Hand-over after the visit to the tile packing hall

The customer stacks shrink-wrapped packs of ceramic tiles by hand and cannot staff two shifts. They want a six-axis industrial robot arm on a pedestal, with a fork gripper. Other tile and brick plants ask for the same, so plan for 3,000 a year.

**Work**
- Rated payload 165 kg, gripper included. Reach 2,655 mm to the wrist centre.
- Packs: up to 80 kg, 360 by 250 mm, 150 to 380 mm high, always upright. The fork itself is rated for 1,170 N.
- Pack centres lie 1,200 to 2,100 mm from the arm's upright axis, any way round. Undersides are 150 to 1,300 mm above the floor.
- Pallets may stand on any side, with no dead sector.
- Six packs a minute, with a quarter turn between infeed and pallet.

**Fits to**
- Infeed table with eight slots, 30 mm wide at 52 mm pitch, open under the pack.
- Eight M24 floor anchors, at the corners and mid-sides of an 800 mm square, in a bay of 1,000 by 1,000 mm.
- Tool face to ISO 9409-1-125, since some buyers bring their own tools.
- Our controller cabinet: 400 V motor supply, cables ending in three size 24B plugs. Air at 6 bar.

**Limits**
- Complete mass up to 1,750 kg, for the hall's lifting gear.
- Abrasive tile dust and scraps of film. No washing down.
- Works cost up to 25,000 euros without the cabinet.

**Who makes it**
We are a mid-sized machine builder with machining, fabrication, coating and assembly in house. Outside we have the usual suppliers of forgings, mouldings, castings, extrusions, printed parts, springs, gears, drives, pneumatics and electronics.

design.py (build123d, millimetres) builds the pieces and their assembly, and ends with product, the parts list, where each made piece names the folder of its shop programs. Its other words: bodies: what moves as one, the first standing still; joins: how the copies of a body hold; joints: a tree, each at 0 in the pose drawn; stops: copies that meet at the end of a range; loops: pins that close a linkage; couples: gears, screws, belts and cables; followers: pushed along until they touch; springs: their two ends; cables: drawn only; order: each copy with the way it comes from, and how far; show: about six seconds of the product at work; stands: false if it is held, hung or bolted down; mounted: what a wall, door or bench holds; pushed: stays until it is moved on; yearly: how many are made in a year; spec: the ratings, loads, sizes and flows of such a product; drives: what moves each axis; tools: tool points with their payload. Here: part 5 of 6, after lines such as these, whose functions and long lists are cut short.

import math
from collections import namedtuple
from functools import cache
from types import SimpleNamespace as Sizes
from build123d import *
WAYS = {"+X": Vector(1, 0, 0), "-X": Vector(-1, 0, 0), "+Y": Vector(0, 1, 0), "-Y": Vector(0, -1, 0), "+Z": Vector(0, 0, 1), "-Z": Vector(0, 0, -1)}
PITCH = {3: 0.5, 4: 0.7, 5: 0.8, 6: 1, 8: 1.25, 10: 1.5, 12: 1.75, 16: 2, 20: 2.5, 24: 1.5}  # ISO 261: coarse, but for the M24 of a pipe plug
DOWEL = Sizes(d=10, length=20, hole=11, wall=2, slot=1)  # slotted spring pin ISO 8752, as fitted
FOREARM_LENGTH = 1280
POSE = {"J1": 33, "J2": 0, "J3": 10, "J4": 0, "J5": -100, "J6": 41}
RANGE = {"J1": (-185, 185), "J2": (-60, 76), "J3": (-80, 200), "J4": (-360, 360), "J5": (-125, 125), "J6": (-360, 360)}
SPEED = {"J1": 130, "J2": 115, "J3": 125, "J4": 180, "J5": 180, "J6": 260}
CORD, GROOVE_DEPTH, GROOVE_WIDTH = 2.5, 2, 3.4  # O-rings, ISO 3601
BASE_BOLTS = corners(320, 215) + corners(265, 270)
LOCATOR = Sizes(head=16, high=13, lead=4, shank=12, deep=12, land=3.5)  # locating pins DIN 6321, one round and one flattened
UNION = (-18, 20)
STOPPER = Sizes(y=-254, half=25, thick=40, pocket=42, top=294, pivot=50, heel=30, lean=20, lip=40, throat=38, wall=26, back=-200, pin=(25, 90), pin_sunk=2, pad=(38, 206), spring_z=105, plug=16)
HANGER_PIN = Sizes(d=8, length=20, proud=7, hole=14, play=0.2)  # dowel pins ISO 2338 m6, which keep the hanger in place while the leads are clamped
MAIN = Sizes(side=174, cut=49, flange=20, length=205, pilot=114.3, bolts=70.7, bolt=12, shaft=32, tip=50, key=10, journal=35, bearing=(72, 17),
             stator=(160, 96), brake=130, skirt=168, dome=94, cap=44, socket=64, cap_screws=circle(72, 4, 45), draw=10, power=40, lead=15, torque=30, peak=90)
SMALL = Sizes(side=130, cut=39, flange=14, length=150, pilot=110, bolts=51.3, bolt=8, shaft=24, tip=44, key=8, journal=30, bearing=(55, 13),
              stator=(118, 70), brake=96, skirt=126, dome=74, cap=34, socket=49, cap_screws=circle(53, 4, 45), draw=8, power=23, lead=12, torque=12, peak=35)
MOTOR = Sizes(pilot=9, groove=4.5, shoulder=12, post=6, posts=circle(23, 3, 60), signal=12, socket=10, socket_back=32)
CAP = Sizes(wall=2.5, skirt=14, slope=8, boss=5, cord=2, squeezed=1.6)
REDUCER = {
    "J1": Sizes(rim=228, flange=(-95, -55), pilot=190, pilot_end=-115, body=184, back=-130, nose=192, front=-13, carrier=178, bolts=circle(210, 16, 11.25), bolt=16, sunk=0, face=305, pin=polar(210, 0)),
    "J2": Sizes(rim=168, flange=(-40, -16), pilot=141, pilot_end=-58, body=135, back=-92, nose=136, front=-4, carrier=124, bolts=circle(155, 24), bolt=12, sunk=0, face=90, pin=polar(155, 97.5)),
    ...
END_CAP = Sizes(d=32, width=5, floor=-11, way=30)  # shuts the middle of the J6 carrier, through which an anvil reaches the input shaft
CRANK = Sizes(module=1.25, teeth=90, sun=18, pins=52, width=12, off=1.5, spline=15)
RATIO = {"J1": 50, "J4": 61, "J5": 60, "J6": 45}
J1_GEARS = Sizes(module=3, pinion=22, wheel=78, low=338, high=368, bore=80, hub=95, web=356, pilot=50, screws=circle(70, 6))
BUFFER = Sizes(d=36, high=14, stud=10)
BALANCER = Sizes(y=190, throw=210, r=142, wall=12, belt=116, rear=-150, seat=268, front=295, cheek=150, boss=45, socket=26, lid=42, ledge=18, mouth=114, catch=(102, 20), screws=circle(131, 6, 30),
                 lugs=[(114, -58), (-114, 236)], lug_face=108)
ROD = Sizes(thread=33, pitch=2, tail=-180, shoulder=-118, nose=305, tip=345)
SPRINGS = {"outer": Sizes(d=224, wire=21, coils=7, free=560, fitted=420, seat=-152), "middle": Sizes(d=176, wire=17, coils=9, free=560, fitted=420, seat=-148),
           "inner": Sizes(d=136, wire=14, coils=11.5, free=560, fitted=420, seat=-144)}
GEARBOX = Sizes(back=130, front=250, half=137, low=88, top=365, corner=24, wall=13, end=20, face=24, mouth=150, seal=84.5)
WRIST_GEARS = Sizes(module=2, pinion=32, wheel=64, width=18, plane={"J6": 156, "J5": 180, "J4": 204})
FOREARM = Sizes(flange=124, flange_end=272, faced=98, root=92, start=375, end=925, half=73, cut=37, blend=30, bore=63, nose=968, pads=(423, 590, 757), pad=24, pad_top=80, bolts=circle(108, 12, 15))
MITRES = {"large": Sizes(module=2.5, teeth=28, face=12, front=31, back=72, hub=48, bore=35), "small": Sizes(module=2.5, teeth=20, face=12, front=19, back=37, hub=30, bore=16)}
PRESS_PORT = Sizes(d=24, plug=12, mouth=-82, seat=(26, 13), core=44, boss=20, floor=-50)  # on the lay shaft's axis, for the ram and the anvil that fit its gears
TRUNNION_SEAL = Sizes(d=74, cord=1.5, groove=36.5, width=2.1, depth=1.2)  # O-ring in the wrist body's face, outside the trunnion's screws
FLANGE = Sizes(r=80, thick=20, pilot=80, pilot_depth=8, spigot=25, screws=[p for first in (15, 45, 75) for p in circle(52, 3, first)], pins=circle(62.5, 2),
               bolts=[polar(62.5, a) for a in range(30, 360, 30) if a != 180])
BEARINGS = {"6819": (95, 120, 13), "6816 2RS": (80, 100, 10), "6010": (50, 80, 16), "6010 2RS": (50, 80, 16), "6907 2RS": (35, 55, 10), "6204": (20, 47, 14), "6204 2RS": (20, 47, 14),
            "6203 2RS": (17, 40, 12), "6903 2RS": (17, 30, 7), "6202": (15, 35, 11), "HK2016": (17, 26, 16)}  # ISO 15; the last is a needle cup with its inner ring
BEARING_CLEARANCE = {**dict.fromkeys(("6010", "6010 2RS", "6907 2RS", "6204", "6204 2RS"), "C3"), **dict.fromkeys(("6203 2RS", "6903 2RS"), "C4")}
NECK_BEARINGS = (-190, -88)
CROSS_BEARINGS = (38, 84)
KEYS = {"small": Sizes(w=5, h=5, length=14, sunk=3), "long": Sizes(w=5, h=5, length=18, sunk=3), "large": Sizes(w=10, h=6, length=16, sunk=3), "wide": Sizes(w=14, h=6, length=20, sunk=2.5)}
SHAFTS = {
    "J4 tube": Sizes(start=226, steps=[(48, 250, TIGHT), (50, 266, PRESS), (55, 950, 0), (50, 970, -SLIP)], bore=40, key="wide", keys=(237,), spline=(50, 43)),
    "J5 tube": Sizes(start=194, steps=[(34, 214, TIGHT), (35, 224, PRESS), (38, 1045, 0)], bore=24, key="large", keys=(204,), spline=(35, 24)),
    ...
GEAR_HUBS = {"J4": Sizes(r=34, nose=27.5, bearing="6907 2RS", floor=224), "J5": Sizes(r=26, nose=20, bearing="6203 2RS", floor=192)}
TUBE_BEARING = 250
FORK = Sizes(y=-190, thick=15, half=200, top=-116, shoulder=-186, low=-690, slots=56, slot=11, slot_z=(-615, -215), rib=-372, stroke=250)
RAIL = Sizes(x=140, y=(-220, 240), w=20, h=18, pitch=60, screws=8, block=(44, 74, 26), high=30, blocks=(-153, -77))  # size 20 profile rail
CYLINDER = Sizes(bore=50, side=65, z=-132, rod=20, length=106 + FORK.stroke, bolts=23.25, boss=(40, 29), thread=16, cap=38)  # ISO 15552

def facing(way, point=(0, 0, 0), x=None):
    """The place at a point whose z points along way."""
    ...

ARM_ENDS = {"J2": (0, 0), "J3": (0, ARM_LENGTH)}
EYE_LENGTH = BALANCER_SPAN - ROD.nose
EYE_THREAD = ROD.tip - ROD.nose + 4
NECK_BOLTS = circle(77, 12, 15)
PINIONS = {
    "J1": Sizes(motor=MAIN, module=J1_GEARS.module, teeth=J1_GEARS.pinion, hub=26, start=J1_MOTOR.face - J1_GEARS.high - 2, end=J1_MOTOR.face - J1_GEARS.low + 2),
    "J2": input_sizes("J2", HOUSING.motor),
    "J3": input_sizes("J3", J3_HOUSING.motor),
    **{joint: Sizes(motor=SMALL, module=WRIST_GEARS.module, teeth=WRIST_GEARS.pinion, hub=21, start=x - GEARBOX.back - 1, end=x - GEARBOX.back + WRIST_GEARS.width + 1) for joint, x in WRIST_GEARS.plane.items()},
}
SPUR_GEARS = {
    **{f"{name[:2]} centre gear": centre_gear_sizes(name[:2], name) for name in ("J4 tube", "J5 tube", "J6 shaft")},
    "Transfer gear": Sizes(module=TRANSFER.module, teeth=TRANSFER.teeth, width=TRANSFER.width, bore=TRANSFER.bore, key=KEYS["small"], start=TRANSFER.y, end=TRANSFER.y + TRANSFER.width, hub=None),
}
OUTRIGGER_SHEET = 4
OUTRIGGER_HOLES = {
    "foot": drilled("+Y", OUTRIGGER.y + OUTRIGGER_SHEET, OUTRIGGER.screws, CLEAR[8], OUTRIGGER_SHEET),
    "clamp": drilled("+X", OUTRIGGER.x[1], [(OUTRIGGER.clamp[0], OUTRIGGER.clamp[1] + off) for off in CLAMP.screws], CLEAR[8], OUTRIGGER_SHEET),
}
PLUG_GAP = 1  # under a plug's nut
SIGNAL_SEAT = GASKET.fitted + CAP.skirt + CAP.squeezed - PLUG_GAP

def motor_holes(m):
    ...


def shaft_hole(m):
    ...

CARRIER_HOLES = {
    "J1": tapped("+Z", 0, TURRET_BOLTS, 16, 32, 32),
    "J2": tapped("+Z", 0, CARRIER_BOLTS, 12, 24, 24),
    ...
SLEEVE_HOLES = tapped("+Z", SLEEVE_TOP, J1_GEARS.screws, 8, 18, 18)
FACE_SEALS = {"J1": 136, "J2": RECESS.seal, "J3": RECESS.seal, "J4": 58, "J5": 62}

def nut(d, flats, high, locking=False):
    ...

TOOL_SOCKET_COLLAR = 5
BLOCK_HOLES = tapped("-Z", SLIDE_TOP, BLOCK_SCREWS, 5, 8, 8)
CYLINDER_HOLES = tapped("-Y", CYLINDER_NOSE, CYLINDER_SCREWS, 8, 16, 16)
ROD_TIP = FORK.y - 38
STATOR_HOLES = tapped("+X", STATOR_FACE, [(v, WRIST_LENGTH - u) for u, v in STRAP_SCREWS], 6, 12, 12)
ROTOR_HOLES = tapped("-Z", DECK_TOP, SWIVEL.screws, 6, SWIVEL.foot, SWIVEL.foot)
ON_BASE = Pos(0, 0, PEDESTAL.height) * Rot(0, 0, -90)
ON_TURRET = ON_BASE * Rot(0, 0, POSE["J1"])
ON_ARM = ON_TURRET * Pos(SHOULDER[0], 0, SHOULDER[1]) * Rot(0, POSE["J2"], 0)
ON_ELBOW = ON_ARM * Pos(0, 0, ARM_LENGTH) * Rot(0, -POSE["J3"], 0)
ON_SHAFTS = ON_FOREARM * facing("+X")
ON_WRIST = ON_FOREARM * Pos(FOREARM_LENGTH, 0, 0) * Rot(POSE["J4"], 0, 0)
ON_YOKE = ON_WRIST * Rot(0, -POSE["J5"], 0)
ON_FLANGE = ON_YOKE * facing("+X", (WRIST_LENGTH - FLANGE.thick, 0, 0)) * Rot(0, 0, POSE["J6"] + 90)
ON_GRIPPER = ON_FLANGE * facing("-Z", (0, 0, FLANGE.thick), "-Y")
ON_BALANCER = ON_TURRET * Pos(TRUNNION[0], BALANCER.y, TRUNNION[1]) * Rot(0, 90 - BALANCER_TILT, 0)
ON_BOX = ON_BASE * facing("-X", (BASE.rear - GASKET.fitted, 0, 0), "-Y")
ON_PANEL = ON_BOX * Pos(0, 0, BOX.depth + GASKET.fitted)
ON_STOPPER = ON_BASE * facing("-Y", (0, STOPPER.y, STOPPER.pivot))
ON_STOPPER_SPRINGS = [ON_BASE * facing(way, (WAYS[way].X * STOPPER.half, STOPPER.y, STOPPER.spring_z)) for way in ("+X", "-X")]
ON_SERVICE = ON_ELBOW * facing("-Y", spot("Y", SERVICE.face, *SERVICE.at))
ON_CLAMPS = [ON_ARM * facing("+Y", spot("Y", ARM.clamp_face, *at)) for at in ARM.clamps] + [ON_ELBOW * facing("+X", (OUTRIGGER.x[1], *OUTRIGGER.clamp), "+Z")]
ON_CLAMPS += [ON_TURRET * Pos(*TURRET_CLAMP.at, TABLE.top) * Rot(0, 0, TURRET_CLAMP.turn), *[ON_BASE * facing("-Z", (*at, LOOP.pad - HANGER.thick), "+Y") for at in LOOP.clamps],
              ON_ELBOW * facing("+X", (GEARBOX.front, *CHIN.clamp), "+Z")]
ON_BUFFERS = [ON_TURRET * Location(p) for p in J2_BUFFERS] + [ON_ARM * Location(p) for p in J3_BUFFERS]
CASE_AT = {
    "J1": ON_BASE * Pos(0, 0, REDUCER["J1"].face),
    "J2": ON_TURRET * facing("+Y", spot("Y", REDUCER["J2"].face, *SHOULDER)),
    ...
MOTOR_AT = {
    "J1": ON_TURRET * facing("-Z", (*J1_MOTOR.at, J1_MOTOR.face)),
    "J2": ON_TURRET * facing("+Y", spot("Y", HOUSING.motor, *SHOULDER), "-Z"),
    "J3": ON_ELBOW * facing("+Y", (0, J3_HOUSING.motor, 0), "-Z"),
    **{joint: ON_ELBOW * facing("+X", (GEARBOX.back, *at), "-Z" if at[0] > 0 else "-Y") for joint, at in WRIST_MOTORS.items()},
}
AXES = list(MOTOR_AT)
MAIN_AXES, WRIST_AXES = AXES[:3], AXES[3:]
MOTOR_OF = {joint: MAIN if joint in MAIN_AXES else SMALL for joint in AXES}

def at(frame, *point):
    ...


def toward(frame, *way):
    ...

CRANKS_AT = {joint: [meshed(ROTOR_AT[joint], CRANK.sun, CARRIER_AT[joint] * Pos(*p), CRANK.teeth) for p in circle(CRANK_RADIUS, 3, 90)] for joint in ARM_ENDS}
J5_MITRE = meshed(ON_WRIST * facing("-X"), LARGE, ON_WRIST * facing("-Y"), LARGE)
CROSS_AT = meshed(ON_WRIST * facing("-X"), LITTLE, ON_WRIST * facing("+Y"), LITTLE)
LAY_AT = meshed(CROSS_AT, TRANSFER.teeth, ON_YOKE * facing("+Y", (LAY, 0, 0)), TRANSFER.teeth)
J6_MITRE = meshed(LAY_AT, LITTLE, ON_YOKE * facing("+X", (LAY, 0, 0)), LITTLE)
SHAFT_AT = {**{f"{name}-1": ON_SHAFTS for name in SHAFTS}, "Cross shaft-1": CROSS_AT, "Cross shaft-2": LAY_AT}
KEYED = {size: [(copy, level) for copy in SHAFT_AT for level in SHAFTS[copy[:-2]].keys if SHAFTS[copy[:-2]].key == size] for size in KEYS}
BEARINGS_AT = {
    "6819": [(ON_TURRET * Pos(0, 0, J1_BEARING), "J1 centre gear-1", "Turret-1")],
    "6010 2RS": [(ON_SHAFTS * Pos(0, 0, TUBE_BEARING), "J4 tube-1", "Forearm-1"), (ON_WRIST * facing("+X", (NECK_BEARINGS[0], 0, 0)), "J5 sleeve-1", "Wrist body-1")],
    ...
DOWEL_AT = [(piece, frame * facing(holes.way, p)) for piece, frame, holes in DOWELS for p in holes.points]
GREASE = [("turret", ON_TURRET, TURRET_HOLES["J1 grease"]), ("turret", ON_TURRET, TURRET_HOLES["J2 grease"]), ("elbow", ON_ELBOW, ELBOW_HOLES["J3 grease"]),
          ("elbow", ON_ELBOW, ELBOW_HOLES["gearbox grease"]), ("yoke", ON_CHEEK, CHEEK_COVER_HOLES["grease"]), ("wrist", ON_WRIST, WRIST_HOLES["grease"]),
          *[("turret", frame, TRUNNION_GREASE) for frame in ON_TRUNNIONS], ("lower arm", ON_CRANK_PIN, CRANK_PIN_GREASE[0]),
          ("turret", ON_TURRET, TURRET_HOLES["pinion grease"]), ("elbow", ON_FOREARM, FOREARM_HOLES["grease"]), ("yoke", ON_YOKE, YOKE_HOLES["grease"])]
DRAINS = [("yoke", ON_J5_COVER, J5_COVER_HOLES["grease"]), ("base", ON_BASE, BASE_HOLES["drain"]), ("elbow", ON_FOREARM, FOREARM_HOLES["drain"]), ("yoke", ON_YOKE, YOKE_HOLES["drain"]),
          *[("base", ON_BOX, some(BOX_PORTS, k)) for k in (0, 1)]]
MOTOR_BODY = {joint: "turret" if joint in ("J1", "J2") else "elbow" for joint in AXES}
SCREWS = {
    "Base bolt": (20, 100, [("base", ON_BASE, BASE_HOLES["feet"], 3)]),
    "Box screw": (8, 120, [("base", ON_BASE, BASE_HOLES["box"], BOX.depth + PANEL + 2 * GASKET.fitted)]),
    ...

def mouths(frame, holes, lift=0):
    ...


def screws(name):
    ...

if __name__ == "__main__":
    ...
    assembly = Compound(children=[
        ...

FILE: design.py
        *screws("J1 case screw"),  # J1 case screw
        *screws("J1 gear screw"),  # J1 gear screw
        *screws("Turret screw"),  # Turret screw
        *screws("Dog screw"),  # Dog screw
        *screws("Main motor screw"),  # Main motor screw
        *screws("Case screw"),  # Case screw
        *screws("Carrier screw"),  # Carrier screw
        *screws("Trunnion screw"),  # Trunnion screw
        *screws("Lid screw"),  # Lid screw
        *screws("Pin screw"),  # Pin screw
        *screws("Forearm screw"),  # Forearm screw
        *screws("Wrist motor screw"),  # Wrist motor screw
        *screws("J4 case screw"),  # J4 case screw
        *screws("Wrist screw"),  # Wrist screw
        *screws("J5 carrier screw"),  # J5 carrier screw
        *screws("J5 case screw"),  # J5 case screw
        *screws("J6 case screw"),  # J6 case screw
        *screws("Cheek screw"),  # Cheek screw
        *screws("Cheek trunnion screw"),  # Cheek trunnion screw
        *screws("Strap screw"),  # Strap screw
        *screws("Flange screw"),  # Flange screw
        *screws("Cap screw"),  # Cap screw
        *screws("Board screw"),  # Board screw

        *screws("Fitting screw"),  # Fitting screw
        *screws("Clamp screw"),  # Clamp screw
        *screws("Hanger screw"),  # Hanger screw
        *screws("Outrigger screw"),  # Outrigger screw
        *[place * facing("-Z") * nut(8, 13, 6.8, True) for place in mouths(ON_ELBOW, OUTRIGGER_HOLES["clamp"], -OUTRIGGER_SHEET)],  # Outrigger nut
        *screws("Clip screw"),  # Clip screw
        *screws("Drain screw"),  # Drain screw
        *screws("Tool screw"),  # Tool screw
        *screws("Rail screw"),  # Rail screw
        *screws("Frame screw"),  # Frame screw
        *screws("Stripper screw"),  # Stripper screw
        *screws("Guide screw"),  # Guide screw
        *screws("Swivel screw"),  # Swivel screw
        *screws("Cylinder screw"),  # Cylinder screw
        *screws("Slide screw"),  # Slide screw
        *screws("Fork screw"),  # Fork screw
        *screws("Rib screw"),  # Rib screw
        *screws("Comb screw"),  # Comb screw
        *screws("Hold-down screw"),  # Hold-down screw
    ])


# ================================================================ the product

YELLOW, CHARCOAL, GREY, RED = "#e6b61e paint", "#303338 paint", "#85878f paint", "#b81c24 plastic"
SLATE, BLACKENED = "#7b7978 paint", "blackened steel"
IRON, GEAR_STEEL, SHAFT_STEEL, MILD, ALUMINIUM = "ductile iron", "case-hardening steel 16MnCr5", "alloy steel 42CrMo4", "mild steel S235", "aluminium 6061-T6"
GEAR_OF = {joint: f"{joint} input gear" if joint in ARM_ENDS else f"{joint} pinion" for joint in AXES}
COILS = [f"{name.capitalize()} spring" for name in SPRINGS]
MADE = [
    (MILD, GREY, ["Pedestal foot", "Pedestal shell", "Pedestal top"]),
    ("cast iron", CHARCOAL, ["Base"]),
    ("aluminium A356", CHARCOAL, ["Connector box"]),
    (MILD, CHARCOAL, ["Connector panel", "Hatch cover"]),
    (MILD, "zinc steel", ["Cable pipe", "Service plate", "Torque strap"]),
    ("structural steel S355", "zinc steel", ["Stopper"]),
    ("structural steel S355", BLACKENED, ["Rod guide", "Stop dog"]),
    (ALUMINIUM, "aluminium", ["Grommet collar"]),
    (IRON, YELLOW, ["Turret", "Lower arm", "Balancer can", "Rod eye", "Elbow casing", "Forearm", "Wrist body", "Wrist yoke"]),
    ("cast iron", YELLOW, ["Balancer lid", "J5 cover"]),
    (MILD, YELLOW, ["Cable guard", "Outrigger", "Harness clamp"]),
    (ALUMINIUM, YELLOW, ["Cheek cover"]),
    ("rubber NBR", "black rubber", ["Cheek gasket", "Box gasket", "Main cap gasket", "Wrist cap gasket"]),
    (GEAR_STEEL, "steel", ["J1 centre gear", *GEAR_OF.values(), *SPUR_GEARS]),
    (SHAFT_STEEL, "steel", [*SHAFTS, "J6 coupling", "Cheek trunnion"]),
    (SHAFT_STEEL, "chrome", ["Balancer rod"]),
    (SHAFT_STEEL, BLACKENED, ["Right trunnion", "Left trunnion", "Crank pin"]),
    ("steel C45", BLACKENED, ["Piston", "Tool flange"]),
    ("spring steel", "black paint", COILS),
    ("stainless steel 304", "stainless steel", ["Stopper spring"]),
    ("PC-ABS V0", RED, ["Main cap", "Wrist cap"]),
    ("FR4", "green plastic", ["Encoder board"]),
    (ALUMINIUM, SLATE, ["Tool spacer", "Deck", "Side plate", "Fascia", "Back plate", "Stripper", "Side guide", "Slide", "Fork plate", "Fork rib", "Clamp plate"]),
    ("stainless steel 304", "stainless steel", ["Comb", "Hold down"]),
    (MILD, "zinc steel", ["Cable hanger"]),
    (SHAFT_STEEL, BLACKENED, ["Pin washer"]),
]


def thread(male, d, pitch, start, end):
    return {"male": male, "d": d, "pitch": pitch, "from": list(start), "to": list(end)}


def threads(*groups):
    return [thread(False, h.d, PITCH[h.d], p, p - WAYS[h.way] * h.depth) for h in groups if h.kind == "tap" for p in h.points]


def bought(name, finish="steel", material="steel", **more):
    return {"bought": name, "finish": finish, "material": material, **more}


def motor_pieces(size, m, name, grams, amperes):
    socket, pin = Vector(m.side / 2, 0, MOTOR.socket_back - m.length), Vector(m.socket, 0, -m.length - SIGNAL_SEAT)
    tapped_in = threads(*motor_holes(m)) + [thread(True, m.power, 1, socket, socket + Vector(MOTOR.socket, 0, 0)), thread(True, MOTOR.signal, 1, pin - Vector(0, 0, PLUG_GAP), pin - Vector(0, 0, MOTOR.socket))]
    return {
        f"{size} motor": bought(name, "black paint", "aluminium", grams=grams[0], threads=tapped_in),
        f"{size} stator": bought(name, "copper", grams=grams[1]),
        f"{size} rotor": bought(name, grams=grams[2], threads=threads(shaft_hole(m))),
        f"{size} brake": bought(name, BLACKENED, grams=grams[3]),
        f"{size} motor bearing": bought(name, grams=grams[4]),
        f"{size} motor seal": {"bought": f"ORING {m.pilot - 2 * GROOVE_DEPTH:g}x{CORD}"},
        f"{size} power plug": bought(f"keyed angle plug M{m.power}, 630 V {amperes} A", "black plastic", "zinc", grams=grams[5], threads=[thread(False, m.power, 1, (0, 0, PLUG_GAP), (0, 0, MOTOR.socket))]),
    }


CYCLOID = 1 + CRANK.pins * CRANK.teeth // CRANK.sun
# Rated torque in N m, and the grams of case, carrier and input or crank
REDUCER_DATA = {"J1": (4900, 27000, 60000, 4000), "J2": (6200, 14000, 38400, 1200), "J3": (4200, 9000, 25000, 1000), "J4": (1100, 4600, 7000, 400), "J5": (1100, 3500, 5500, 700), "J6": (650, 2700, 4100, 150)}


def reducer_pieces(joint):
    torque, case, carrier, third = REDUCER_DATA[joint]
    name = f"cycloidal reducer {RATIO.get(joint, CYCLOID)}:1, {torque} N m, with main bearings and lip seal"
    return {
        f"{joint} case": bought(name, BLACKENED, grams=case),
        f"{joint} carrier": bought(name, BLACKENED, grams=carrier, threads=threads(CARRIER_HOLES[joint])),
        f"{joint} crank" if joint in ARM_ENDS else f"{joint} input": bought(name, grams=third, threads=threads(SLEEVE_HOLES) if joint == "J1" else []),
        f"{joint} case seal": {"bought": f"ORING {2 * (REDUCER[joint].pilot - GROOVE_DEPTH)}x{CORD}"},
        **({f"{joint} face seal": {"bought": f"ORING {2 * FACE_SEALS[joint] + 1}x{CORD}"}} if joint in FACE_SEALS else {}),
    }


def bearing_piece(name):
    kind = "needle bearing with inner ring" if name.startswith("HK") else "ball bearing"
    clearance = f", radial clearance {BEARING_CLEARANCE[name]}" if name in BEARING_CLEARANCE else ""
    return {"bought": f"BEARING {name}"} if name == "6202" else bought("{} {} {} x {} x {}{}".format(kind, name, *BEARINGS[name], clearance))


GUIDE = "linear guide, size 20 rail with two blocks"
AIR_CYLINDER = f"air cylinder ISO 15552, {CYLINDER.bore} x {FORK.stroke}, 6 bar, cushioned, with magnetic piston, spring-applied end lock at the retracted end, lengthened rod thread and jam nut"
ROTARY_UNION = "through-bore slip ring, twelve circuits of 24 V 2 A, with a rotary union for air at 6 bar"
PIECES = {
    **{name: {"folder": name.lower().replace(" ", "_"), "material": material, "finish": finish} for material, finish, names in MADE for name in names},
    **{name: {"bought": f"ISO4762 M{d}x{length}", "finish": BLACKENED} for name, (d, length, _) in SCREWS.items()},
    **{f"{side} ring {name}": bearing_piece(name) for name in BEARINGS for side in ("Inner", "Outer")},
    **{name: piece for joint in AXES for name, piece in reducer_pieces(joint).items()},
    **motor_pieces("Main", MAIN, "AC servo motor 400 V 5.5 kW, 30 N m, to 6000 rpm, with 90 V spring brake of 70 N m, tapped k6 shaft, shaft seal, encoder magnet and thermal protector", (4900, 9500, 6700, 3300, 300, 380), 80),
    **motor_pieces("Wrist", SMALL, "AC servo motor 400 V 2.5 kW, 12 N m, to 4000 rpm, with 90 V spring brake of 24 N m, tapped k6 shaft, shaft seal, encoder magnet and thermal protector", (3400, 5000, 3100, 900, 120, 140), 40),
    "Base washer": {"bought": "ISO7089 M20"},
    "Base nut": {"bought": "ISO7040 M20", "finish": BLACKENED},
    "Outrigger nut": {"bought": "ISO7040 M8"},
    "Forearm seal": {"bought": f"ORING {2 * GEARBOX.seal + 1:g}x{CORD}"},
    "Trunnion seal": {"bought": f"ORING {TRUNNION_SEAL.d}x{TRUNNION_SEAL.cord}"},
    "Union nut": {"bought": "ISO4035 M16x1.5"},
    "Cylinder nut": {"bought": "ISO10511 M16x1.5"},
    "Drain plug": {"bought": "ISO4026 M10x10"},
    **{name: bought(f"slotted spring pin ISO 8752, {DOWEL.d} x {DOWEL.length}", BLACKENED, "spring steel") for name in ("Tool pin", "Dowel")},
    "Stopper pin": bought("hardened pull-out dowel pin ISO 8735, {} x {}".format(*STOPPER.pin)),
    "Hanger pin": {"bought": f"ISO2338 {HANGER_PIN.d}x{HANGER_PIN.length}"},
    "Round pin": bought(f"hardened locating pin DIN 6321 B, {LOCATOR.head} g6"),
    "Diamond pin": bought(f"hardened locating pin DIN 6321 C, flattened, {LOCATOR.head} g6"),
    "Port plug": bought("hexagon socket pipe plug DIN 906, M24 x 1.5", BLACKENED, threads=[thread(True, PRESS_PORT.d, PITCH[PRESS_PORT.d], (0, 0, 0), (0, 0, -PRESS_PORT.plug))]),
    "Spring plug": {"bought": "ISO4026 M16x16"},
    "Socket seal": {"bought": f"ORING {MOTOR.signal}x{CAP.cord}"},
    "Rod nut": bought("hexagon nut DIN 934, M33 x 2", threads=[thread(False, ROD.thread, ROD.pitch, (0, 0, 0), (0, 0, 26))]),
    "Rod bush": bought("self-lubricating bronze bush with graphite plugs, 45 x 53 x 25, bore E7 that closes to H8 when pressed in", "bronze", "bronze"),
    "Rod wiper": bought("rod wiper seal ISO 6195, 45 x 55 x 7", "black rubber", "rubber NBR"),
    "Tube seal": bought("lip seal DIN 3760, 50 x 80 x 8", "black rubber", "rubber NBR"),
    "Trunnion bush": bought("bronze bush ISO 4379, 45 x 53, cut to 25", "bronze", "bronze"),
    "Eye bush": bought("bronze bush ISO 4379, 45 x 53, cut to 44", "bronze", "bronze"),
    "Pipe seal": bought("lip seal DIN 3760, 75 x 95 x 10", "black rubber", "rubber NBR"),
    "Cheek seal": bought("lip seal DIN 3760, 80 x 95 x 8", "black rubber", "rubber NBR"),
    "J6 end cap": bought(f"rubber-covered sealing end cap, {END_CAP.d} x {END_CAP.width}", "black rubber", "rubber NBR"),
    "Buffer": bought("urethane buffer 36 x 14 with M8 stud", "black rubber", "rubber", threads=[thread(True, 8, PITCH[8], (0, 0, 0), (0, 0, -BUFFER.stud))]),
    "Grease nipple": bought("grease nipple DIN 71412, M10", "zinc steel", threads=[thread(True, 10, PITCH[10], (0, 0, 0), (0, 0, -8))]),
    "Large mitre gear": bought("case-hardened mitre gear, module 2.5, 28 teeth, keyed bore 35"),
    "Small mitre gear": bought("case-hardened mitre gear, module 2.5, 20 teeth, keyed bore 16"),
    "Large circlip": bought("circlip DIN 472, 80 x 2.5", BLACKENED, "spring steel", flexible=True),
    "Small circlip": bought("circlip DIN 472, 47 x 1.75", BLACKENED, "spring steel", flexible=True),
    "Spindle circlip": bought("circlip DIN 472, 30 x 1.2", BLACKENED, "spring steel", flexible=True),
    "Wide key": bought("parallel key DIN 6885-3, 14 x 6 x 20"),
    "Large key": bought("parallel key DIN 6885-3, 10 x 6 x 16"),
    "Small key": bought("parallel key DIN 6885-1, 5 x 5 x 14"),
    "Long key": bought("parallel key DIN 6885-1, 5 x 5 x 18"),
    "Panel socket": bought("keyed modular heavy-duty connector socket with gasket and two locking levers, size 24B, 690 V 100 A", "grey paint", "aluminium", grams=420),
    "Battery case": bought("battery holder with four 1.5 V cells, 6 V, and a 0.5 A fuse", "black plastic", "ABS", grams=680),
    "Air union": bought("bulkhead air union M16 x 1.5", "nickel", "brass", threads=[thread(True, 16, 1.5, (0, 0, 0), (0, 0, UNION[0]))]),
    "Tool socket": bought("keyed panel socket M12, 12 poles, 30 V 1.5 A, with M16 x 1.5 thread", "nickel", "brass", grams=30,
                          threads=[thread(True, 16, 1.5, (0, 0, 0), (0, 0, UNION[0])), thread(True, MOTOR.signal, 1, (0, 0, TOOL_SOCKET_COLLAR + PLUG_GAP), (0, 0, TOOL_SOCKET_COLLAR + MOTOR.socket))]),
    "Tool plug": bought("keyed angle plug M12, 12 poles", "black plastic", "PA6", grams=25, threads=[thread(False, MOTOR.signal, 1, (0, 0, PLUG_GAP), (0, 0, MOTOR.socket))]),
    "Encoder plug": bought("keyed angle plug M12, 5 poles", "black plastic", "PA6", grams=25, threads=[thread(False, MOTOR.signal, 1, (0, 0, PLUG_GAP), (0, 0, MOTOR.socket))]),
    "Cable grommet": bought("slit multi-cable grommet 66 x 20, as strain relief", "black rubber", "rubber NBR"),
    "Harness insert": bought("slit clamp grommet 48 x 45 x 30, for one cable of 40", "black rubber", "rubber NBR"),
    "Trunk insert": bought("slit clamp grommet 48 x 45 x 30, for ten leads of 6 to 15", "black rubber", "rubber NBR"),
    "Lead insert": bought("slit clamp grommet 48 x 45 x 30, for two cables of 15 and two of 7", "black rubber", "rubber NBR"),
    "Pipe bush": bought("slit edge grommet for a 66 bore", "black rubber", "rubber NBR"),
    "Earth lug": bought("crimped ring terminal DIN 46234, M8, 6 mm2", "copper", "copper"),
    "Cable clip": bought("stand-off cable clip 22", "black plastic", "PA6", grams=10),
    "Rail": bought(GUIDE, grams=1010),
    "Rail block": bought(GUIDE, grams=300, threads=threads(BLOCK_HOLES)),
    "Cylinder": bought(AIR_CYLINDER, "aluminium", "aluminium", grams=2100, threads=threads(CYLINDER_HOLES)),
    "Cylinder rod": bought(AIR_CYLINDER, "chrome", grams=1050, threads=[thread(True, CYLINDER.thread, 1.5, (0, FORK.y, CYLINDER.z), (0, ROD_TIP, CYLINDER.z))]),
    "Swivel rotor": bought(ROTARY_UNION, "black paint", "aluminium", grams=1600, threads=threads(ROTOR_HOLES)),
    "Swivel stator": bought(ROTARY_UNION, "black paint", "aluminium", grams=2400, threads=threads(STATOR_HOLES)),
    "Sensor": bought("photoelectric sensor 24 V 0.5 W with M6 stud", "#2f6b35 plastic", "PBT-GF30", grams=45, threads=[thread(True, 6, PITCH[6], (0, 0, 0), (0, 0, -10))]),
    "Cylinder switch": bought("magnetic cylinder switch 24 V 0.2 W, PNP, for T-slot, with clamp screw", "black plastic", "PA6", grams=10),
    "Valve block": bought("5/2 double-solenoid valve terminal 24 V 2 W with pilot-operated check valves and six sensor inputs", "grey plastic", "aluminium", grams=480),
}
PIECES["Balancer rod"]["threads"] = [thread(True, ROD.thread, ROD.pitch, (0, 0, tip), (0, 0, end)) for tip, end in ((ROD.tail, ROD.shoulder - 5), (ROD.tip, ROD.nose + 5))]
PIECES["Rod eye"]["threads"] = [thread(False, ROD.thread, ROD.pitch, (0, 0, -EYE_LENGTH), (0, 0, EYE_THREAD - EYE_LENGTH))]


def copies(name, first, last=None):
    return [f"{name}-{k}" for k in range(first, (last or first) + 1)]


def ones(*names):
    return [f"{name}-1" for name in names]


def screw_set(name, index):
    counts = [len(holes.points) for _, _, holes, _ in SCREWS[name][2]]
    return copies(name, sum(counts[:index]) + 1, sum(counts[:index + 1]))


def motor_copy(joint, part):
    return f"{'Main' if joint in MAIN_AXES else 'Wrist'} {part}-{AXES.index(joint) % 3 + 1}"


def motor_fixed(joint):
    k = AXES.index(joint) % 3
    return [motor_copy(joint, part) for part in ("motor", "stator", "brake")] + copies(motor_copy(joint, "motor bearing")[:-2], 2 * k + 1, 2 * k + 2)


def keys_of(shaft_copy):
    return [f"{size.capitalize()} key-{k + 1}" for size in KEYS for k, (copy, _) in enumerate(KEYED[size]) if copy == shaft_copy]


# ---------------------------------------------------------------- bodies

BODIES = {
    "base": ones("Pedestal foot", "Pedestal top", "Base", "J1 case", "Cable hanger") + ["Grommet collar-2", "Cable grommet-2"],
    "turret": ones("Turret", "J1 carrier", "J1 face seal", "Pipe seal", "Cable guard", "J2 case", "J2 case seal", "Right trunnion", "Left trunnion", "Stop dog", "Grommet collar", "Cable grommet")
    + copies("Buffer", 1, 2) + ["Harness clamp-4", "Trunk insert-1"],
    "stopper": ones("Stopper"),
    "J1 centre gear": ones("J1 centre gear", "J1 input"),
    "lower arm": ones("Lower arm", "J2 carrier", "J2 face seal", "J3 carrier", "J3 face seal", "Crank pin", "Pin washer") + copies("Buffer", 3, 4) + copies("Harness clamp", 1, 2) + copies("Harness insert", 1, 2),
    # The coils shorten between piston and can, and are listed with the can
    "balancer": ones("Balancer can", "Balancer lid", "Rod guide", "Rod wiper", *COILS) + copies("Rod bush", 1, 2) + copies("Trunnion bush", 1, 2),
    "balancer rod": ones("Balancer rod", "Piston", "Rod nut", "Rod eye", "Eye bush"),
    "elbow": ones("Elbow casing", "J3 case", "J3 case seal", "Service plate", "Outrigger", "Forearm", "Forearm seal", "Tube seal", "J4 case", "J4 case seal")
    + ["Large circlip-2", "Harness clamp-3", "Harness insert-3", "Harness clamp-7", "Trunk insert-3", "Air union-2", "Tool socket-1", "Tool plug-1"]
    + copies("Union nut", 2, 3) + copies("Cable clip", 1, 4) + copies("Outrigger nut", 1, 2),
    "J4 shaft": ones("J4 tube", "J4 centre gear", "J4 input"),
    "J5 shaft": ones("J5 tube", "J5 centre gear", "J5 sleeve", "Spindle circlip", "Large mitre gear"),
    "J6 shaft": ones("J6 shaft", "J6 centre gear", "J6 coupling", "J6 spindle", "Small mitre gear"),
    "wrist": ones("Wrist body", "J4 carrier", "J4 face seal", "J5 carrier", "J5 face seal", "Cheek trunnion", "Trunnion seal", "Large circlip", "Small circlip"),
    "J5 input": ["J5 input-1", "Large mitre gear-2"],
    "cross shaft": ["Cross shaft-1", "Small mitre gear-2", "Transfer gear-1"],
    "yoke": ones("Wrist yoke", "Port plug", "Cheek seal", "Cheek gasket", "Cheek cover", "J5 case", "J5 case seal", "J5 cover", "J6 case", "J6 case seal", "Torque strap", "Swivel stator") + ["Small circlip-2"],
    "lay shaft": ["Cross shaft-2", "Small mitre gear-3", "Transfer gear-2"],
    "J6 input": ["J6 input-1", "Small mitre gear-4"],
    "flange": ones("Tool flange", "J6 carrier", "J6 end cap", "Tool spacer", "Tool pin", "Deck", "Fascia", "Back plate", "Stripper", "Cylinder", "Valve block", "Swivel rotor")
    + copies("Side plate", 1, 2) + copies("Side guide", 1, 2) + copies("Rail", 1, 2) + copies("Cylinder switch", 1, 2),
    "fork": ones("Fork plate", "Fork rib", "Comb", "Hold down", "Clamp plate", "Cylinder rod", "Cylinder nut") + copies("Slide", 1, 2) + copies("Rail block", 1, 4) + copies("Sensor", 1, 3),
    **{f"{joint} rotor": [motor_copy(joint, "rotor"), f"{GEAR_OF[joint]}-1"] for joint in AXES},
    **{f"{joint} crank {k}": [f"{joint} crank-{k}"] for joint in ARM_ENDS for k in (1, 2, 3)},
}


def body_of(copy):
    return next(body for body, members in BODIES.items() if copy in members)


for name, (_, _, sets) in SCREWS.items():
    for index, (body, *_) in enumerate(sets):
        BODIES[body] += screw_set(name, index)
for number, joint in enumerate(AXES, 1):
    BODIES[MOTOR_BODY[joint]] += motor_fixed(joint) + [motor_copy(joint, part) for part in ("motor seal", "cap", "cap gasket", "power plug")]
    BODIES[MOTOR_BODY[joint]] += [f"{name}-{number}" for name in ("Encoder board", "Socket seal", "Encoder plug")]
for number, (body, *_) in enumerate(GREASE, 1):
    BODIES[body].append(f"Grease nipple-{number}")
for number, (body, *_) in enumerate(DRAINS, 1):
    BODIES[body].append(f"Drain plug-{number}")

PRESSED = [(f"{side} ring {name}-{k}", seat) for name, places in BEARINGS_AT.items() for k, (_, *seats) in enumerate(places, 1) for side, seat in zip(("Inner", "Outer"), seats)]
PRESSED += [(key_copy, copy) for copy in SHAFT_AT for key_copy in keys_of(copy)]
PRESSED += [(f"Dowel-{k}", f"{piece}-1") for k, (piece, _) in enumerate(DOWEL_AT, 1)]
for copy, seat in PRESSED:
    BODIES[body_of(seat)].append(copy)
PRESSED.remove(("Outer ring 6202-1", "Elbow casing-1"))
PRESSED.remove(("Outer ring 6819-1", "Turret-1"))
PRESSED += [ones(*pair) for pair in (
    ("Cable pipe", "Base"), ("Stopper pin", "Base"), ("Cable grommet", "Grommet collar"), ("Pipe bush", "Cable pipe"), ("Pipe seal", "Turret"), ("Tube seal", "Forearm"),
    ("Cheek seal", "Wrist yoke"), ("J6 end cap", "J6 carrier"), ("Rod guide", "Balancer can"), ("Rod wiper", "Rod guide"), ("Eye bush", "Rod eye"), ("Tool pin", "Tool spacer"),
    ("J4 centre gear", "J4 tube"), ("J5 centre gear", "J5 tube"), ("J6 centre gear", "J6 shaft"), ("J6 coupling", "J6 spindle"), ("Large mitre gear", "J5 sleeve"), ("Small mitre gear", "J6 spindle"))]
PRESSED += [pair for k in (1, 2) for pair in ((f"Trunnion bush-{k}", "Balancer can-1"), (f"Rod bush-{k}", "Rod guide-1"), (f"Small mitre gear-{k + 1}", f"Cross shaft-{k}"), (f"Transfer gear-{k}", f"Cross shaft-{k}"))]
PRESSED += [("Large mitre gear-2", "J5 input-1"), ("Small mitre gear-4", "J6 input-1"), ("Cable grommet-2", "Grommet collar-2")]
PRESSED += [ones(pin, "Pedestal top") for pin in ("Round pin", "Diamond pin")] + [(pin, "Base-1") for pin in copies("Hanger pin", 1, 2)]
CLAMPED = list(zip(copies("Harness insert", 1, 3) + copies("Trunk insert", 1, 2) + ["Lead insert-1", "Trunk insert-3"], copies("Harness clamp", 1, len(ON_CLAMPS))))
CLAMPED += [(switch, "Cylinder-1") for switch in copies("Cylinder switch", 1, 2)]
# MAG fillet welds round the column, and a butt weld down each seam
WELDED = [(shell_copy, plate) for shell_copy in copies("Pedestal shell", 1, 2) for plate in ones("Pedestal foot", "Pedestal top")] + [copies("Pedestal shell", 1, 2)]

# ---------------------------------------------------------------- joints, gearing and drives


def hinge(name, on, moves, frame, z=0, way=1):
    joint = {"name": name, "type": "hinge", "on": on, "moves": moves, "at": at(frame, 0, 0, z), "axis": toward(frame, 0, 0, way)}
    return {**joint, "range": [end - POSE[name] for end in RANGE[name]]} if name in RANGE else joint


def spins(body, on, frame, z=0):
    return hinge(body, on, body, frame, z)


JOINTS = [
    hinge("J1", "base", "turret", CASE_AT["J1"], -75),
    hinge("J2", "turret", "lower arm", CASE_AT["J2"], -REDUCER["J2"].face),
    hinge("J3", "lower arm", "elbow", CASE_AT["J3"], -REDUCER["J3"].face, way=-1),
    hinge("J4", "elbow", "wrist", CASE_AT["J4"]),
    hinge("J5", "wrist", "yoke", ON_WRIST * facing("-Y")),
    hinge("J6", "yoke", "flange", ON_FLANGE, FLANGE.thick),
    {"name": "fork", "type": "slide", "on": "flange", "moves": "fork", "at": at(ON_GRIPPER, 0, FORK.y, CYLINDER.z), "axis": toward(ON_GRIPPER, 0, 1, 0), "range": [0, FORK.stroke]},
    {**spins("stopper", "base", ON_STOPPER), "range": [-STOPPER.lean, STOPPER.lean]},
    spins("balancer", "turret", ON_BALANCER * facing("+Y")),
    {"name": "balancer rod", "type": "slide", "on": "balancer", "moves": "balancer rod", "at": at(ON_BALANCER, 0, 0, BALANCER.front), "axis": toward(ON_BALANCER, 0, 0, 1)},
    spins("J1 centre gear", "turret", ON_TURRET, J1_GEARS.low),
    *[spins(f"{joint} rotor", MOTOR_BODY[joint], MOTOR_AT[joint]) for joint in AXES],
    *[spins(f"{joint} crank {k}", "lower arm", place, REDUCER[joint].back) for joint in ARM_ENDS for k, place in enumerate(CRANKS_AT[joint], 1)],
    spins("J4 shaft", "elbow", ON_SHAFTS, TUBE_BEARING),
    spins("J5 shaft", "elbow", ON_SHAFTS, FOREARM_LENGTH + NECK_BEARINGS[1]),
    spins("J6 shaft", "elbow", ON_SHAFTS, SHAFTS["J6 shaft"].start),
    spins("J5 input", "wrist", J5_MITRE, MITRES["large"].back),
    spins("cross shaft", "yoke", CROSS_AT, CROSS_BEARINGS[0]),  # it runs in the wrist body, on the J5 axis; its angle is counted from the yoke
    spins("lay shaft", "yoke", LAY_AT, CROSS_BEARINGS[0]),
    spins("J6 input", "yoke", J6_MITRE, MITRES["small"].back),
]


def geared(follows, drive, ratio, follower, driver, **more):
    return {"follows": follows, "drive": drive, "ratio": ratio, "between": [follower, driver], **more}


WRIST_STAGE = WRIST_GEARS.wheel / WRIST_GEARS.pinion
# The trains of J5 and J6 pass through the axes before them: the J5 shaft also turns by J4's angle, and the J6 shaft by those
# of J4 and J5. The controller adds these to their motors; each couple here holds only its own axis's share
COUPLES = [
    geared("J1 centre gear", "J1", RATIO["J1"], "J1 input-1", "J1 carrier-1", unit=True),
    geared("J1 rotor", "J1 centre gear", J1_GEARS.wheel / J1_GEARS.pinion, "J1 pinion-1", "J1 centre gear-1"),
    *[geared(f"{joint} crank {k}", joint, -CRANK.pins, f"{joint} crank-{k}", output, unit=True) for joint, output in (("J2", "J2 carrier-1"), ("J3", "J3 case-1")) for k in (1, 2, 3)],
    *[geared(f"{joint} rotor", f"{joint} crank 1", -CYCLOID / CRANK.pins, f"{joint} input gear-1", f"{joint} crank-1") for joint in ARM_ENDS],
    geared("J4 shaft", "J4", RATIO["J4"], "J4 input-1", "J4 carrier-1", unit=True),
    geared("J5 input", "J5", -RATIO["J5"], "J5 input-1", "J5 case-1", unit=True),
    geared("J5 shaft", "J5 input", 1, "Large mitre gear-1", "Large mitre gear-2"),
    geared("J6 input", "J6", RATIO["J6"], "J6 input-1", "J6 carrier-1", unit=True),
    geared("lay shaft", "J6 input", -1, "Small mitre gear-3", "Small mitre gear-4"),
    geared("cross shaft", "lay shaft", -1, "Transfer gear-1", "Transfer gear-2"),
    geared("J6 shaft", "cross shaft", 1, "Small mitre gear-1", "Small mitre gear-2"),
    *[geared(f"{joint} rotor", f"{joint} shaft", -WRIST_STAGE, f"{joint} pinion-1", f"{joint} centre gear-1") for joint in WRIST_AXES],
]
GEARING = {"J1": RATIO["J1"] * J1_GEARS.wheel / J1_GEARS.pinion, "J2": CYCLOID, "J3": CYCLOID, **{joint: RATIO[joint] * WRIST_STAGE for joint in WRIST_AXES}}
EFFICIENCY = {"J1": 0.75, "J2": 0.8, "J3": 0.8, "J4": 0.75, "J5": 0.73, "J6": 0.65}

# With 165 kg on the flange and the forearm level, weight asks 6,700, 7,900 and 9,400 N m of J2 at 30, 45 and 76 degrees, and the balancer takes 2,000, 3,200 and 5,300.
# So J2 holds 4,800 N m at most over its whole range, or 5,400 with the load's centre as far out as the wrist allows; J3 holds 3,800 N m.
# The torques hold up to the motors' rated speed. The speeds are the most that an axis reaches, and the controller slows it where a load asks for more than the motor's power.
def drive(joint):
    """Rated by the motor through its gearing, or by the reducer if that is less; a reducer bears 2.5 times its rating at a peak."""
    m, gain, limit = MOTOR_OF[joint], GEARING[joint] * EFFICIENCY[joint], REDUCER_DATA[joint][0]
    return {"joint": joint, "by": [motor_copy(joint, "stator"), motor_copy(joint, "rotor")], "rated": int(min(m.torque * gain, limit)), "peak": int(min(m.peak * gain, 2.5 * limit)),
            "speed": SPEED[joint], "brake": True, **({"with": AXES[AXES.index(joint) - 1]} if joint in ("J5", "J6") else {})}  # the J6 motor turns with J4 as well


# ---------------------------------------------------------------- order of assembly


def put(names, frame, way, travel):
    names = [names] if isinstance(names, str) else names
    return {"put": [n if n[0] == "@" or n.rpartition("-")[2].isdigit() else f"{n}-1" for n in names], "from": toward(frame, *WAYS[way]), "travel": travel}


def put_round(name, pattern, frame, way, travel, across, first=1):
    """Fasteners round a waist: each comes in from its own side first, and then along its axis."""
    return [{"put": [f"{name}-{k}" for k, p in enumerate(pattern, first) if p[0] * side > 0], "path": [toward(frame, *WAYS[way]) * travel, toward(frame, *WAYS["+" + across]) * side * 300]} for side in (1, -1)]


def screw_in(name, *indices):
    _, length, sets = SCREWS[name]
    return [put(screw_set(name, k), sets[k][1], sets[k][2].way, length + 5) for k in indices or range(len(sets))]


def group(name, first, *steps):
    return {"group": name, "steps": [{"put": first}, *steps]}


def bearing(name, number=1):
    return [f"Inner ring {name}-{number}", f"Outer ring {name}-{number}"]


def keyed(copy):
    return put(keys_of(copy), SHAFT_AT[copy], "+X", 20)


def key_within(copy):
    """A shaft's first key goes in along the shaft, and drops into its seat."""
    return {"put": keys_of(copy)[:1], "path": [toward(ON_SHAFTS, 1, 0, 0) * 3.3, toward(ON_SHAFTS, 0, 0, -1) * 70]}


def pinned(piece):
    return [put(f"Dowel-{k}", place, "+Z", 15) for k, (holder, place) in enumerate(DOWEL_AT, 1) if holder == piece]


def clamped(*numbers):
    return [put(copy, ON_CLAMPS[k - 1], "+Z", 50) for k in numbers for copy in CLAMPED[k - 1]]


def motor_steps(joint):
    frame, k = MOTOR_AT[joint], AXES.index(joint)
    draw_bolt = screw_in(f"{joint} draw bolt") if joint in MAIN_AXES else screw_in("Wrist draw bolt", k - 3)
    return [
        group(f"{joint} motor", motor_fixed(joint) + [motor_copy(joint, "rotor")],
              put(motor_copy(joint, "motor seal"), frame, "+Z", 60), put(GEAR_OF[joint], frame, "+Z", 60), *draw_bolt, put(motor_copy(joint, "cap gasket"), frame, "-Z", 40),
              put(f"Encoder board-{k + 1}", frame, "-Z", 40), *screw_in("Board screw", k), put(motor_copy(joint, "cap"), frame, "-Z", 50), *screw_in("Cap screw", k),
              put(motor_copy(joint, "power plug"), frame, "+X", 20), put(f"Socket seal-{k + 1}", frame, "-Z", 40), put(f"Encoder plug-{k + 1}", frame, "-Z", 40)),
        put(f"@{joint} motor", frame, "-Z", PINIONS[joint].end + 30),
    ]


def reducer_group(joint, *more):
    third = copies(f"{joint} crank", 1, 3) if joint in ARM_ENDS else [f"{joint} input-1"]
    seals = [put(f"{joint} case seal", CASE_AT[joint], "-Z", 90)] + [put(f"{joint} face seal", CASE_AT[joint], "+Z", 50)] * (joint in FACE_SEALS)
    return group(f"{joint} reducer", ones(f"{joint} case", f"{joint} carrier") + third, *seals, *more)


def cross_group(name, number):
    frame = SHAFT_AT[f"Cross shaft-{number}"]
    return group(name, [f"Cross shaft-{number}"], put(bearing("6204", number), frame, "-Z", 50), put(bearing("6204 2RS", number), frame, "+Z", 60), keyed(f"Cross shaft-{number}"))


UNDER_BLOCKS = copies("Rail screw", 2, 3) + copies("Rail screw", RAIL.screws + 2, RAIL.screws + 3)
ORDER = [
    # Pedestal and base; the pedestal is welded, milled and painted, and the cables are clamped into the base, before the base goes on.
    # They are threaded with their crimped contacts bare, and take their plugs last. Hanger and loops are lowered through the well in the pedestal's top
    {"put": ["Pedestal foot-1"]},
    put("Pedestal shell-1", ON_BASE, "+Z", 30), put("Pedestal shell-2", ON_BASE, "-X", 400), put("Pedestal top", ON_BASE, "+Z", 30), put(["Round pin", "Diamond pin"], ON_BASE, "+Z", 20),
    group("hanger", ["Cable hanger-1"], put("Grommet collar-2", ON_BASE, "+Z", 50), *screw_in("Fitting screw", 3)),
    group("base", ["Base-1"], *pinned("Base"), put("Cable pipe", ON_BASE, "+Z", 100), put("Pipe bush", ON_BASE, "-Z", 150),
          put(copies("Hanger pin", 1, 2), ON_BASE, "-Z", 20), put("@hanger", ON_BASE, "-Z", 150), *clamped(5, 6), *screw_in("Hanger screw"), put("Cable grommet-2", ON_BASE, "-Z", 30),
          put("Stopper", ON_BASE, "+Z", 200), put("Stopper pin", ON_BASE, "-Y", 110),
          *[put(f"{name}-{k}", place, "+Z", 100) for k, place in enumerate(ON_STOPPER_SPRINGS, 1) for name in ("Stopper spring", "Spring plug")]),
    put("@base", ON_BASE, "+Z", 380), put(copies("Base washer", 1, 8), ON_BASE, "+Z", 30), *screw_in("Base bolt"),
    *put_round("Base washer", BASE_BOLTS, ON_BASE, "-Z", 40, "X", 9), *put_round("Base nut", BASE_BOLTS, ON_BASE, "-Z", 40, "X"),
    group("panel", ["Connector panel-1"], put(copies("Panel socket", 1, 3) + ["Battery case-1", "Air union-1"], ON_PANEL, "+Z", 70), *screw_in("Socket screw"), put("Union nut", ON_PANEL, "-Z", 60)),
    put("Earth lug", ON_BOX, "+Z", 20), *screw_in("Earth screw"),
    *[put(name, ON_BOX, "+Z", 70) for name in ("Box gasket-1", "Connector box", "Box gasket-2", "@panel")], *screw_in("Box screw"),
    put("Hatch cover", ON_BASE, "-Y", 30), *screw_in("Cover screw", 0),
    # J1
    reducer_group("J1", put("J1 centre gear", ON_BASE, "+Z", 30), *screw_in("J1 gear screw"), put(bearing("6819"), ON_BASE, "+Z", 30)),
    put("@J1 reducer", ON_BASE, "+Z", 260), *screw_in("J1 case screw"),
    group("turret", ["Turret-1"], *pinned("Turret"), put("Stop dog", ON_BASE, "-Z", 50), *screw_in("Dog screw"), put("Pipe seal", ON_BASE, "-Z", 110),
          *[put(f"Buffer-{k + 1}", ON_BUFFERS[k], "+Z", 20) for k in (0, 1)]),
    put("@turret", ON_BASE, "+Z", 150), *screw_in("Turret screw"),
    *[{"put": names, "path": [toward(ON_TURRET, 0, 0, 1) * 55, toward(ON_TURRET, 0, 1, 0) * 300]} for names in (ones("Grommet collar"), screw_set("Fitting screw", 1), ones("Cable grommet"))],
    *motor_steps("J1"), *screw_in("Main motor screw", 0),
    *clamped(4), *screw_in("Clamp screw", 2),
    put("Grease nipple-1", ON_BASE, "+Z", 20), *screw_in("Drain screw", 0),
    # J2
    reducer_group("J2"), put("@J2 reducer", ON_TURRET, "+Y", 90), *screw_in("Case screw", 0),
    group("lower arm", ["Lower arm-1"], *pinned("Lower arm"), *[put(f"Buffer-{k + 1}", ON_BUFFERS[k], "+Z", 20) for k in (2, 3)]),
    put("@lower arm", ON_TURRET, "+Y", 110), *screw_in("Carrier screw", 0),
    # The balancer is closed in a press. A forked shim between eye and can holds the rod out until it is pinned in, with J2 at zero, and drops free when the arm leans.
    group("rod", ["Rod eye-1"], put("Eye bush", ON_BALANCER, "+Y", 60), put("Balancer rod", ON_BALANCER, "-Z", 60)),
    group("guide", ["Rod guide-1"], put("Rod bush-1", ON_BALANCER, "+Z", 40), put("Rod bush-2", ON_BALANCER, "-Z", 40), put("Rod wiper", ON_BALANCER, "+Z", 20)),
    group("balancer", ["Balancer can-1"], put("@guide", ON_BALANCER, "-Z", 470), put("Trunnion bush-1", ON_BALANCER, "-Y", 40), put("Trunnion bush-2", ON_BALANCER, "+Y", 40),
          put("@rod", ON_BALANCER, "+Z", 490), *[put(name, ON_BALANCER, "-Z", 470) for name in (*COILS, "Piston", "Rod nut", "Balancer lid")], *screw_in("Lid screw")),
    put("@balancer", ON_TURRET, "+Z", 330), put("Right trunnion", ON_TURRET, "-Y", 130), put("Left trunnion", ON_TURRET, "+Y", 100), *screw_in("Trunnion screw"),
    put("Crank pin", ON_TURRET, "+Y", 130), put("Pin washer", ON_TURRET, "-Y", 20), *screw_in("Pin screw"),
    *motor_steps("J2"), *screw_in("Main motor screw", 1), put("Cable guard", ON_TURRET, "-Y", 30), *screw_in("Cover screw", 1),
    # The forearm takes its three shafts on the bench, where both their ends can be reached. It then slides into the elbow casing, with nothing left to press
    *[group(f"{joint} gear", [f"{joint} centre gear-1"], put(bearing(hub.bearing), ON_SHAFTS, "-Z", 30)) for joint, hub in GEAR_HUBS.items()],
    reducer_group("J3"), reducer_group("J4"),
    group("forearm", ["Forearm-1"], *pinned("Forearm"), put(bearing("6010 2RS"), ON_SHAFTS, "-Z", 40), put("Large circlip-2", ON_SHAFTS, "-Z", 20),
          put("J4 tube", ON_SHAFTS, "+Z", 800), put("Tube seal", ON_SHAFTS, "+Z", 80), key_within("J4 tube-1"), put("@J4 gear", ON_SHAFTS, "-Z", 40),
          put("@J4 reducer", ON_SHAFTS, "+Z", 60), *screw_in("J4 case screw"),
          put("J5 tube", ON_SHAFTS, "+Z", 870), key_within("J5 tube-1"), put("@J5 gear", ON_SHAFTS, "-Z", 40),
          put("J6 shaft", ON_SHAFTS, "+Z", 960), keyed("J6 shaft-1"), put("J6 centre gear", ON_SHAFTS, "-Z", 50), put(bearing("6202"), ON_SHAFTS, "-Z", 30)),
    group("elbow", ["Elbow casing-1"], *pinned("Elbow casing"), put("@J3 reducer", ON_ELBOW, "+Y", 70), *screw_in("Case screw", 1),
          put("Forearm seal", ON_ELBOW, "+X", 20), put("@forearm", ON_ELBOW, "+X", 130), *put_round("Forearm screw", FOREARM.bolts, ON_ELBOW, "+X", 70, "Y")),
    put("@elbow", ON_ELBOW, "-Y", 110), *screw_in("Carrier screw", 1),
    *[step for joint in WRIST_AXES for step in motor_steps(joint)], *screw_in("Wrist motor screw"), *motor_steps("J3"), *screw_in("Main motor screw", 2),
    # Wrist, built on the bench. Each gear of the cross shaft and the lay shaft is pressed on while the shaft's other end stands on an anvil, so that no bearing takes the force.
    # Ram and anvil reach the cross shaft's inner end through the seat of the J5 reducer, and the lay shaft's through the yoke's press port
    group("J6 spindle", ["J6 spindle-1"], put(bearing("6903 2RS"), ON_SHAFTS, "-Z", 40)),
    group("J5 sleeve", ["J5 sleeve-1"], put(bearing("6010 2RS", 2), ON_SHAFTS, "-Z", 60), put(bearing("6010"), ON_SHAFTS, "+Z", 60),
          put("@J6 spindle", ON_SHAFTS, "-Z", 210), put("Spindle circlip", ON_SHAFTS, "-Z", 80), put(bearing("HK2016"), ON_SHAFTS, "+Z", 40),
          keyed("J5 sleeve-1"), key_within("J6 spindle-1"), put(keys_of("J6 spindle-1")[1:], ON_SHAFTS, "+X", 20),
          put("J6 coupling", ON_SHAFTS, "-Z", 80), put("Large mitre gear", ON_SHAFTS, "+Z", 60), put("Small mitre gear", ON_SHAFTS, "+Z", 30)),
    cross_group("cross shaft", 1), cross_group("lay shaft", 2),
    reducer_group("J5", put("Large mitre gear-2", ON_WRIST, "+Y", 50)),
    # The J6 input shaft stands on an anvil that passes through its carrier, which is capped once the gear is on
    reducer_group("J6", put("Small mitre gear-4", ON_YOKE, "-X", 30), put("J6 end cap", ON_YOKE, "+X", 20)),
    group("cheek trunnion", ["Cheek trunnion-1"], put(bearing("6816 2RS"), ON_WRIST, "-Y", 40)),
    group("yoke", ["Wrist yoke-1"], *pinned("Wrist yoke"), put("Cheek seal", ON_YOKE, "+Y", 50), put("@lay shaft", ON_YOKE, "+Y", 130), put("Small circlip-2", ON_YOKE, "+Y", 60),
          {"put": ["Small mitre gear-3"], "path": [toward(ON_YOKE, 0, -1, 0) * 20, toward(ON_YOKE, 1, 0, 0) * 90]}, put("Transfer gear-2", ON_YOKE, "+Y", 40), put("Port plug", ON_YOKE, "-Y", 30)),
    group("wrist", ["Wrist body-1"], put("Trunnion seal", ON_YOKE, "+Y", 20), put("@yoke", ON_YOKE, "+X", 260), put("@cheek trunnion", ON_YOKE, "+Y", 60), *screw_in("Cheek trunnion screw"), *pinned("Wrist body"),
          put("@cross shaft", ON_YOKE, "+Y", 130), put("Small circlip-1", ON_YOKE, "+Y", 60), put("Small mitre gear-2", ON_YOKE, "-Y", 130),
          put("Transfer gear-1", ON_YOKE, "+Y", 40), put("@J5 sleeve", ON_WRIST, "-X", 240), put("Large circlip", ON_WRIST, "-X", 100),
          put("Cheek gasket", ON_YOKE, "+Y", 30), put("Cheek cover", ON_YOKE, "+Y", 30), *screw_in("Cheek screw"),
          put("@J5 reducer", ON_YOKE, "-Y", 70), *screw_in("J5 carrier screw"), put("J5 cover", ON_YOKE, "-Y", 40), *screw_in("J5 case screw"),
          put("@J6 reducer", ON_YOKE, "+X", 80), *screw_in("J6 case screw")),
    group("flange", ["Tool flange-1"], *pinned("Tool flange")),
    put("@wrist", ON_WRIST, "+X", 90), *put_round("Wrist screw", NECK_BOLTS, ON_WRIST, "+X", 45, "Y"), put("@flange", ON_YOKE, "+X", 30), *screw_in("Flange screw"),
    # Harness fittings and grease ports; the cables are laid before their clamps close
    group("service plate", ["Service plate-1"], put(["Air union-2", "Tool socket"], ON_SERVICE, "+Z", 30), put(copies("Union nut", 2, 3), ON_SERVICE, "-Z", 30)),
    put("@service plate", ON_SERVICE, "+Z", 40), *screw_in("Fitting screw", 0), put("Tool plug", ON_SERVICE, "+Z", 20), put("Outrigger", ON_ELBOW, "+Y", 30), *screw_in("Clamp screw", 4),
    *clamped(1, 2, 3, 7), *screw_in("Clamp screw", 0, 1, 3), *screw_in("Outrigger screw"), put(copies("Outrigger nut", 1, 2), ON_ELBOW, "-X", 20),
    put(copies("Cable clip", 1, 3), ON_ELBOW, "+Z", 30), put("Cable clip-4", ON_ELBOW, "+X", 30), *screw_in("Clip screw"),
    *[put(f"Grease nipple-{k}", frame, holes.way, 20) for k, (_, frame, holes) in enumerate(GREASE[1:], 2)], *screw_in("Drain screw", 1, 2, 3, 4),
    *[put(f"Drain plug-{k}", frame, holes.way, 20) for k, (_, frame, holes) in enumerate(DRAINS, 1)],
    # Gripper
    group("spacer", ["Tool spacer-1"], put("Tool pin", ON_GRIPPER, "+Z", 20)),
    group("deck", ["Deck-1"], *[put([f"Rail-{k}"] + copies("Rail block", 2 * k - 1, 2 * k), ON_GRIPPER, "-Z", 30) for k in (1, 2)], put("Valve block", ON_GRIPPER, "+Z", 30), *screw_in("Rail screw", 2),
          put([copy for copy in copies("Rail screw", 1, 2 * RAIL.screws) if copy not in UNDER_BLOCKS], ON_GRIPPER, "-Z", 40),
          {**put(UNDER_BLOCKS, ON_GRIPPER, "-Z", 40), "aside": dict.fromkeys(copies("Rail block", 1, 4), toward(ON_GRIPPER, 0, 1, 0) * FORK.stroke)},
          put(copies("Slide", 1, 2), ON_GRIPPER, "-Z", 30), *screw_in("Slide screw"), put("Stripper", ON_GRIPPER, "-Z", 100), *screw_in("Stripper screw"),
          put(["Cylinder", "Cylinder rod"], ON_GRIPPER, "+Y", 610), *screw_in("Cylinder screw"), put(copies("Cylinder switch", 1, 2), ON_GRIPPER, "-X", 20),
          *pinned("Deck"), put("@spacer", ON_GRIPPER, "+Z", 20), put(["Swivel rotor", "Swivel stator"], ON_GRIPPER, "+Z", 100), *screw_in("Swivel screw")),
    put("@deck", ON_GRIPPER, "-Z", 60), *screw_in("Tool screw"), put("Torque strap", ON_YOKE, "+Y", 20), *screw_in("Strap screw"), *screw_in("Fitting screw", 2),
    put("Side plate-1", ON_GRIPPER, "-X", 30), put("Side plate-2", ON_GRIPPER, "+X", 30), *screw_in("Frame screw", 0, 1),
    put("Back plate", ON_GRIPPER, "+Y", 120), *screw_in("Frame screw", 2),
    put("Side guide-1", ON_GRIPPER, "-X", 30), put("Side guide-2", ON_GRIPPER, "+X", 30), *screw_in("Guide screw"),
    group("fork", ["Fork plate-1"], put("Comb", ON_GRIPPER, "+Y", 30), *screw_in("Comb screw"), put("Hold down", ON_GRIPPER, "+Y", 30), put("Clamp plate", ON_GRIPPER, "-Y", 30), *screw_in("Hold-down screw"),
          put("Fork rib", ON_GRIPPER, "-Y", 30), *screw_in("Rib screw"), put(copies("Sensor", 1, 3), ON_GRIPPER, "+X", 20)),
    put("@fork", ON_GRIPPER, "-Y", 340), *screw_in("Fork screw"), put("Cylinder nut", ON_GRIPPER, "-Y", 40), put("Fascia", ON_GRIPPER, "-Y", 30), *screw_in("Frame screw", 3),
]

# ---------------------------------------------------------------- cables

FRAMES = {"base": ON_BASE, "turret": ON_TURRET, "lower arm": ON_ARM, "elbow": ON_ELBOW, "wrist": ON_WRIST, "yoke": ON_YOKE, "flange": ON_GRIPPER, "fork": ON_GRIPPER}
BLACK, SLEEVE, AIR = "black rubber", "#77767a plastic", "blue plastic"
# All that rises through the J1 pipe is made to be twisted
ROBOT_CABLE, ROBOT_HOSE = (f"torsion-rated {kind}, +-360 degrees a metre" for kind in ("PUR robot cable", "PU air hose"))


def run(body, *points, frame=None):
    """Points of a cable on one body; a fourth entry gives its way there."""
    frame = frame or FRAMES[body]
    return [[body, at(frame, *p[:3]), toward(frame, *WAYS[p[3]]) if len(p) > 3 else None] for p in points]


def cable(d, finish, through, **more):
    for before, here, after in zip(through, through[1:], through[2:]):
        if here[2] is None:
            here[2] = ((here[1] - before[1]).normalized() + (after[1] - here[1]).normalized()).normalized()
    return {"d": d, "finish": finish, **more, "through": through}
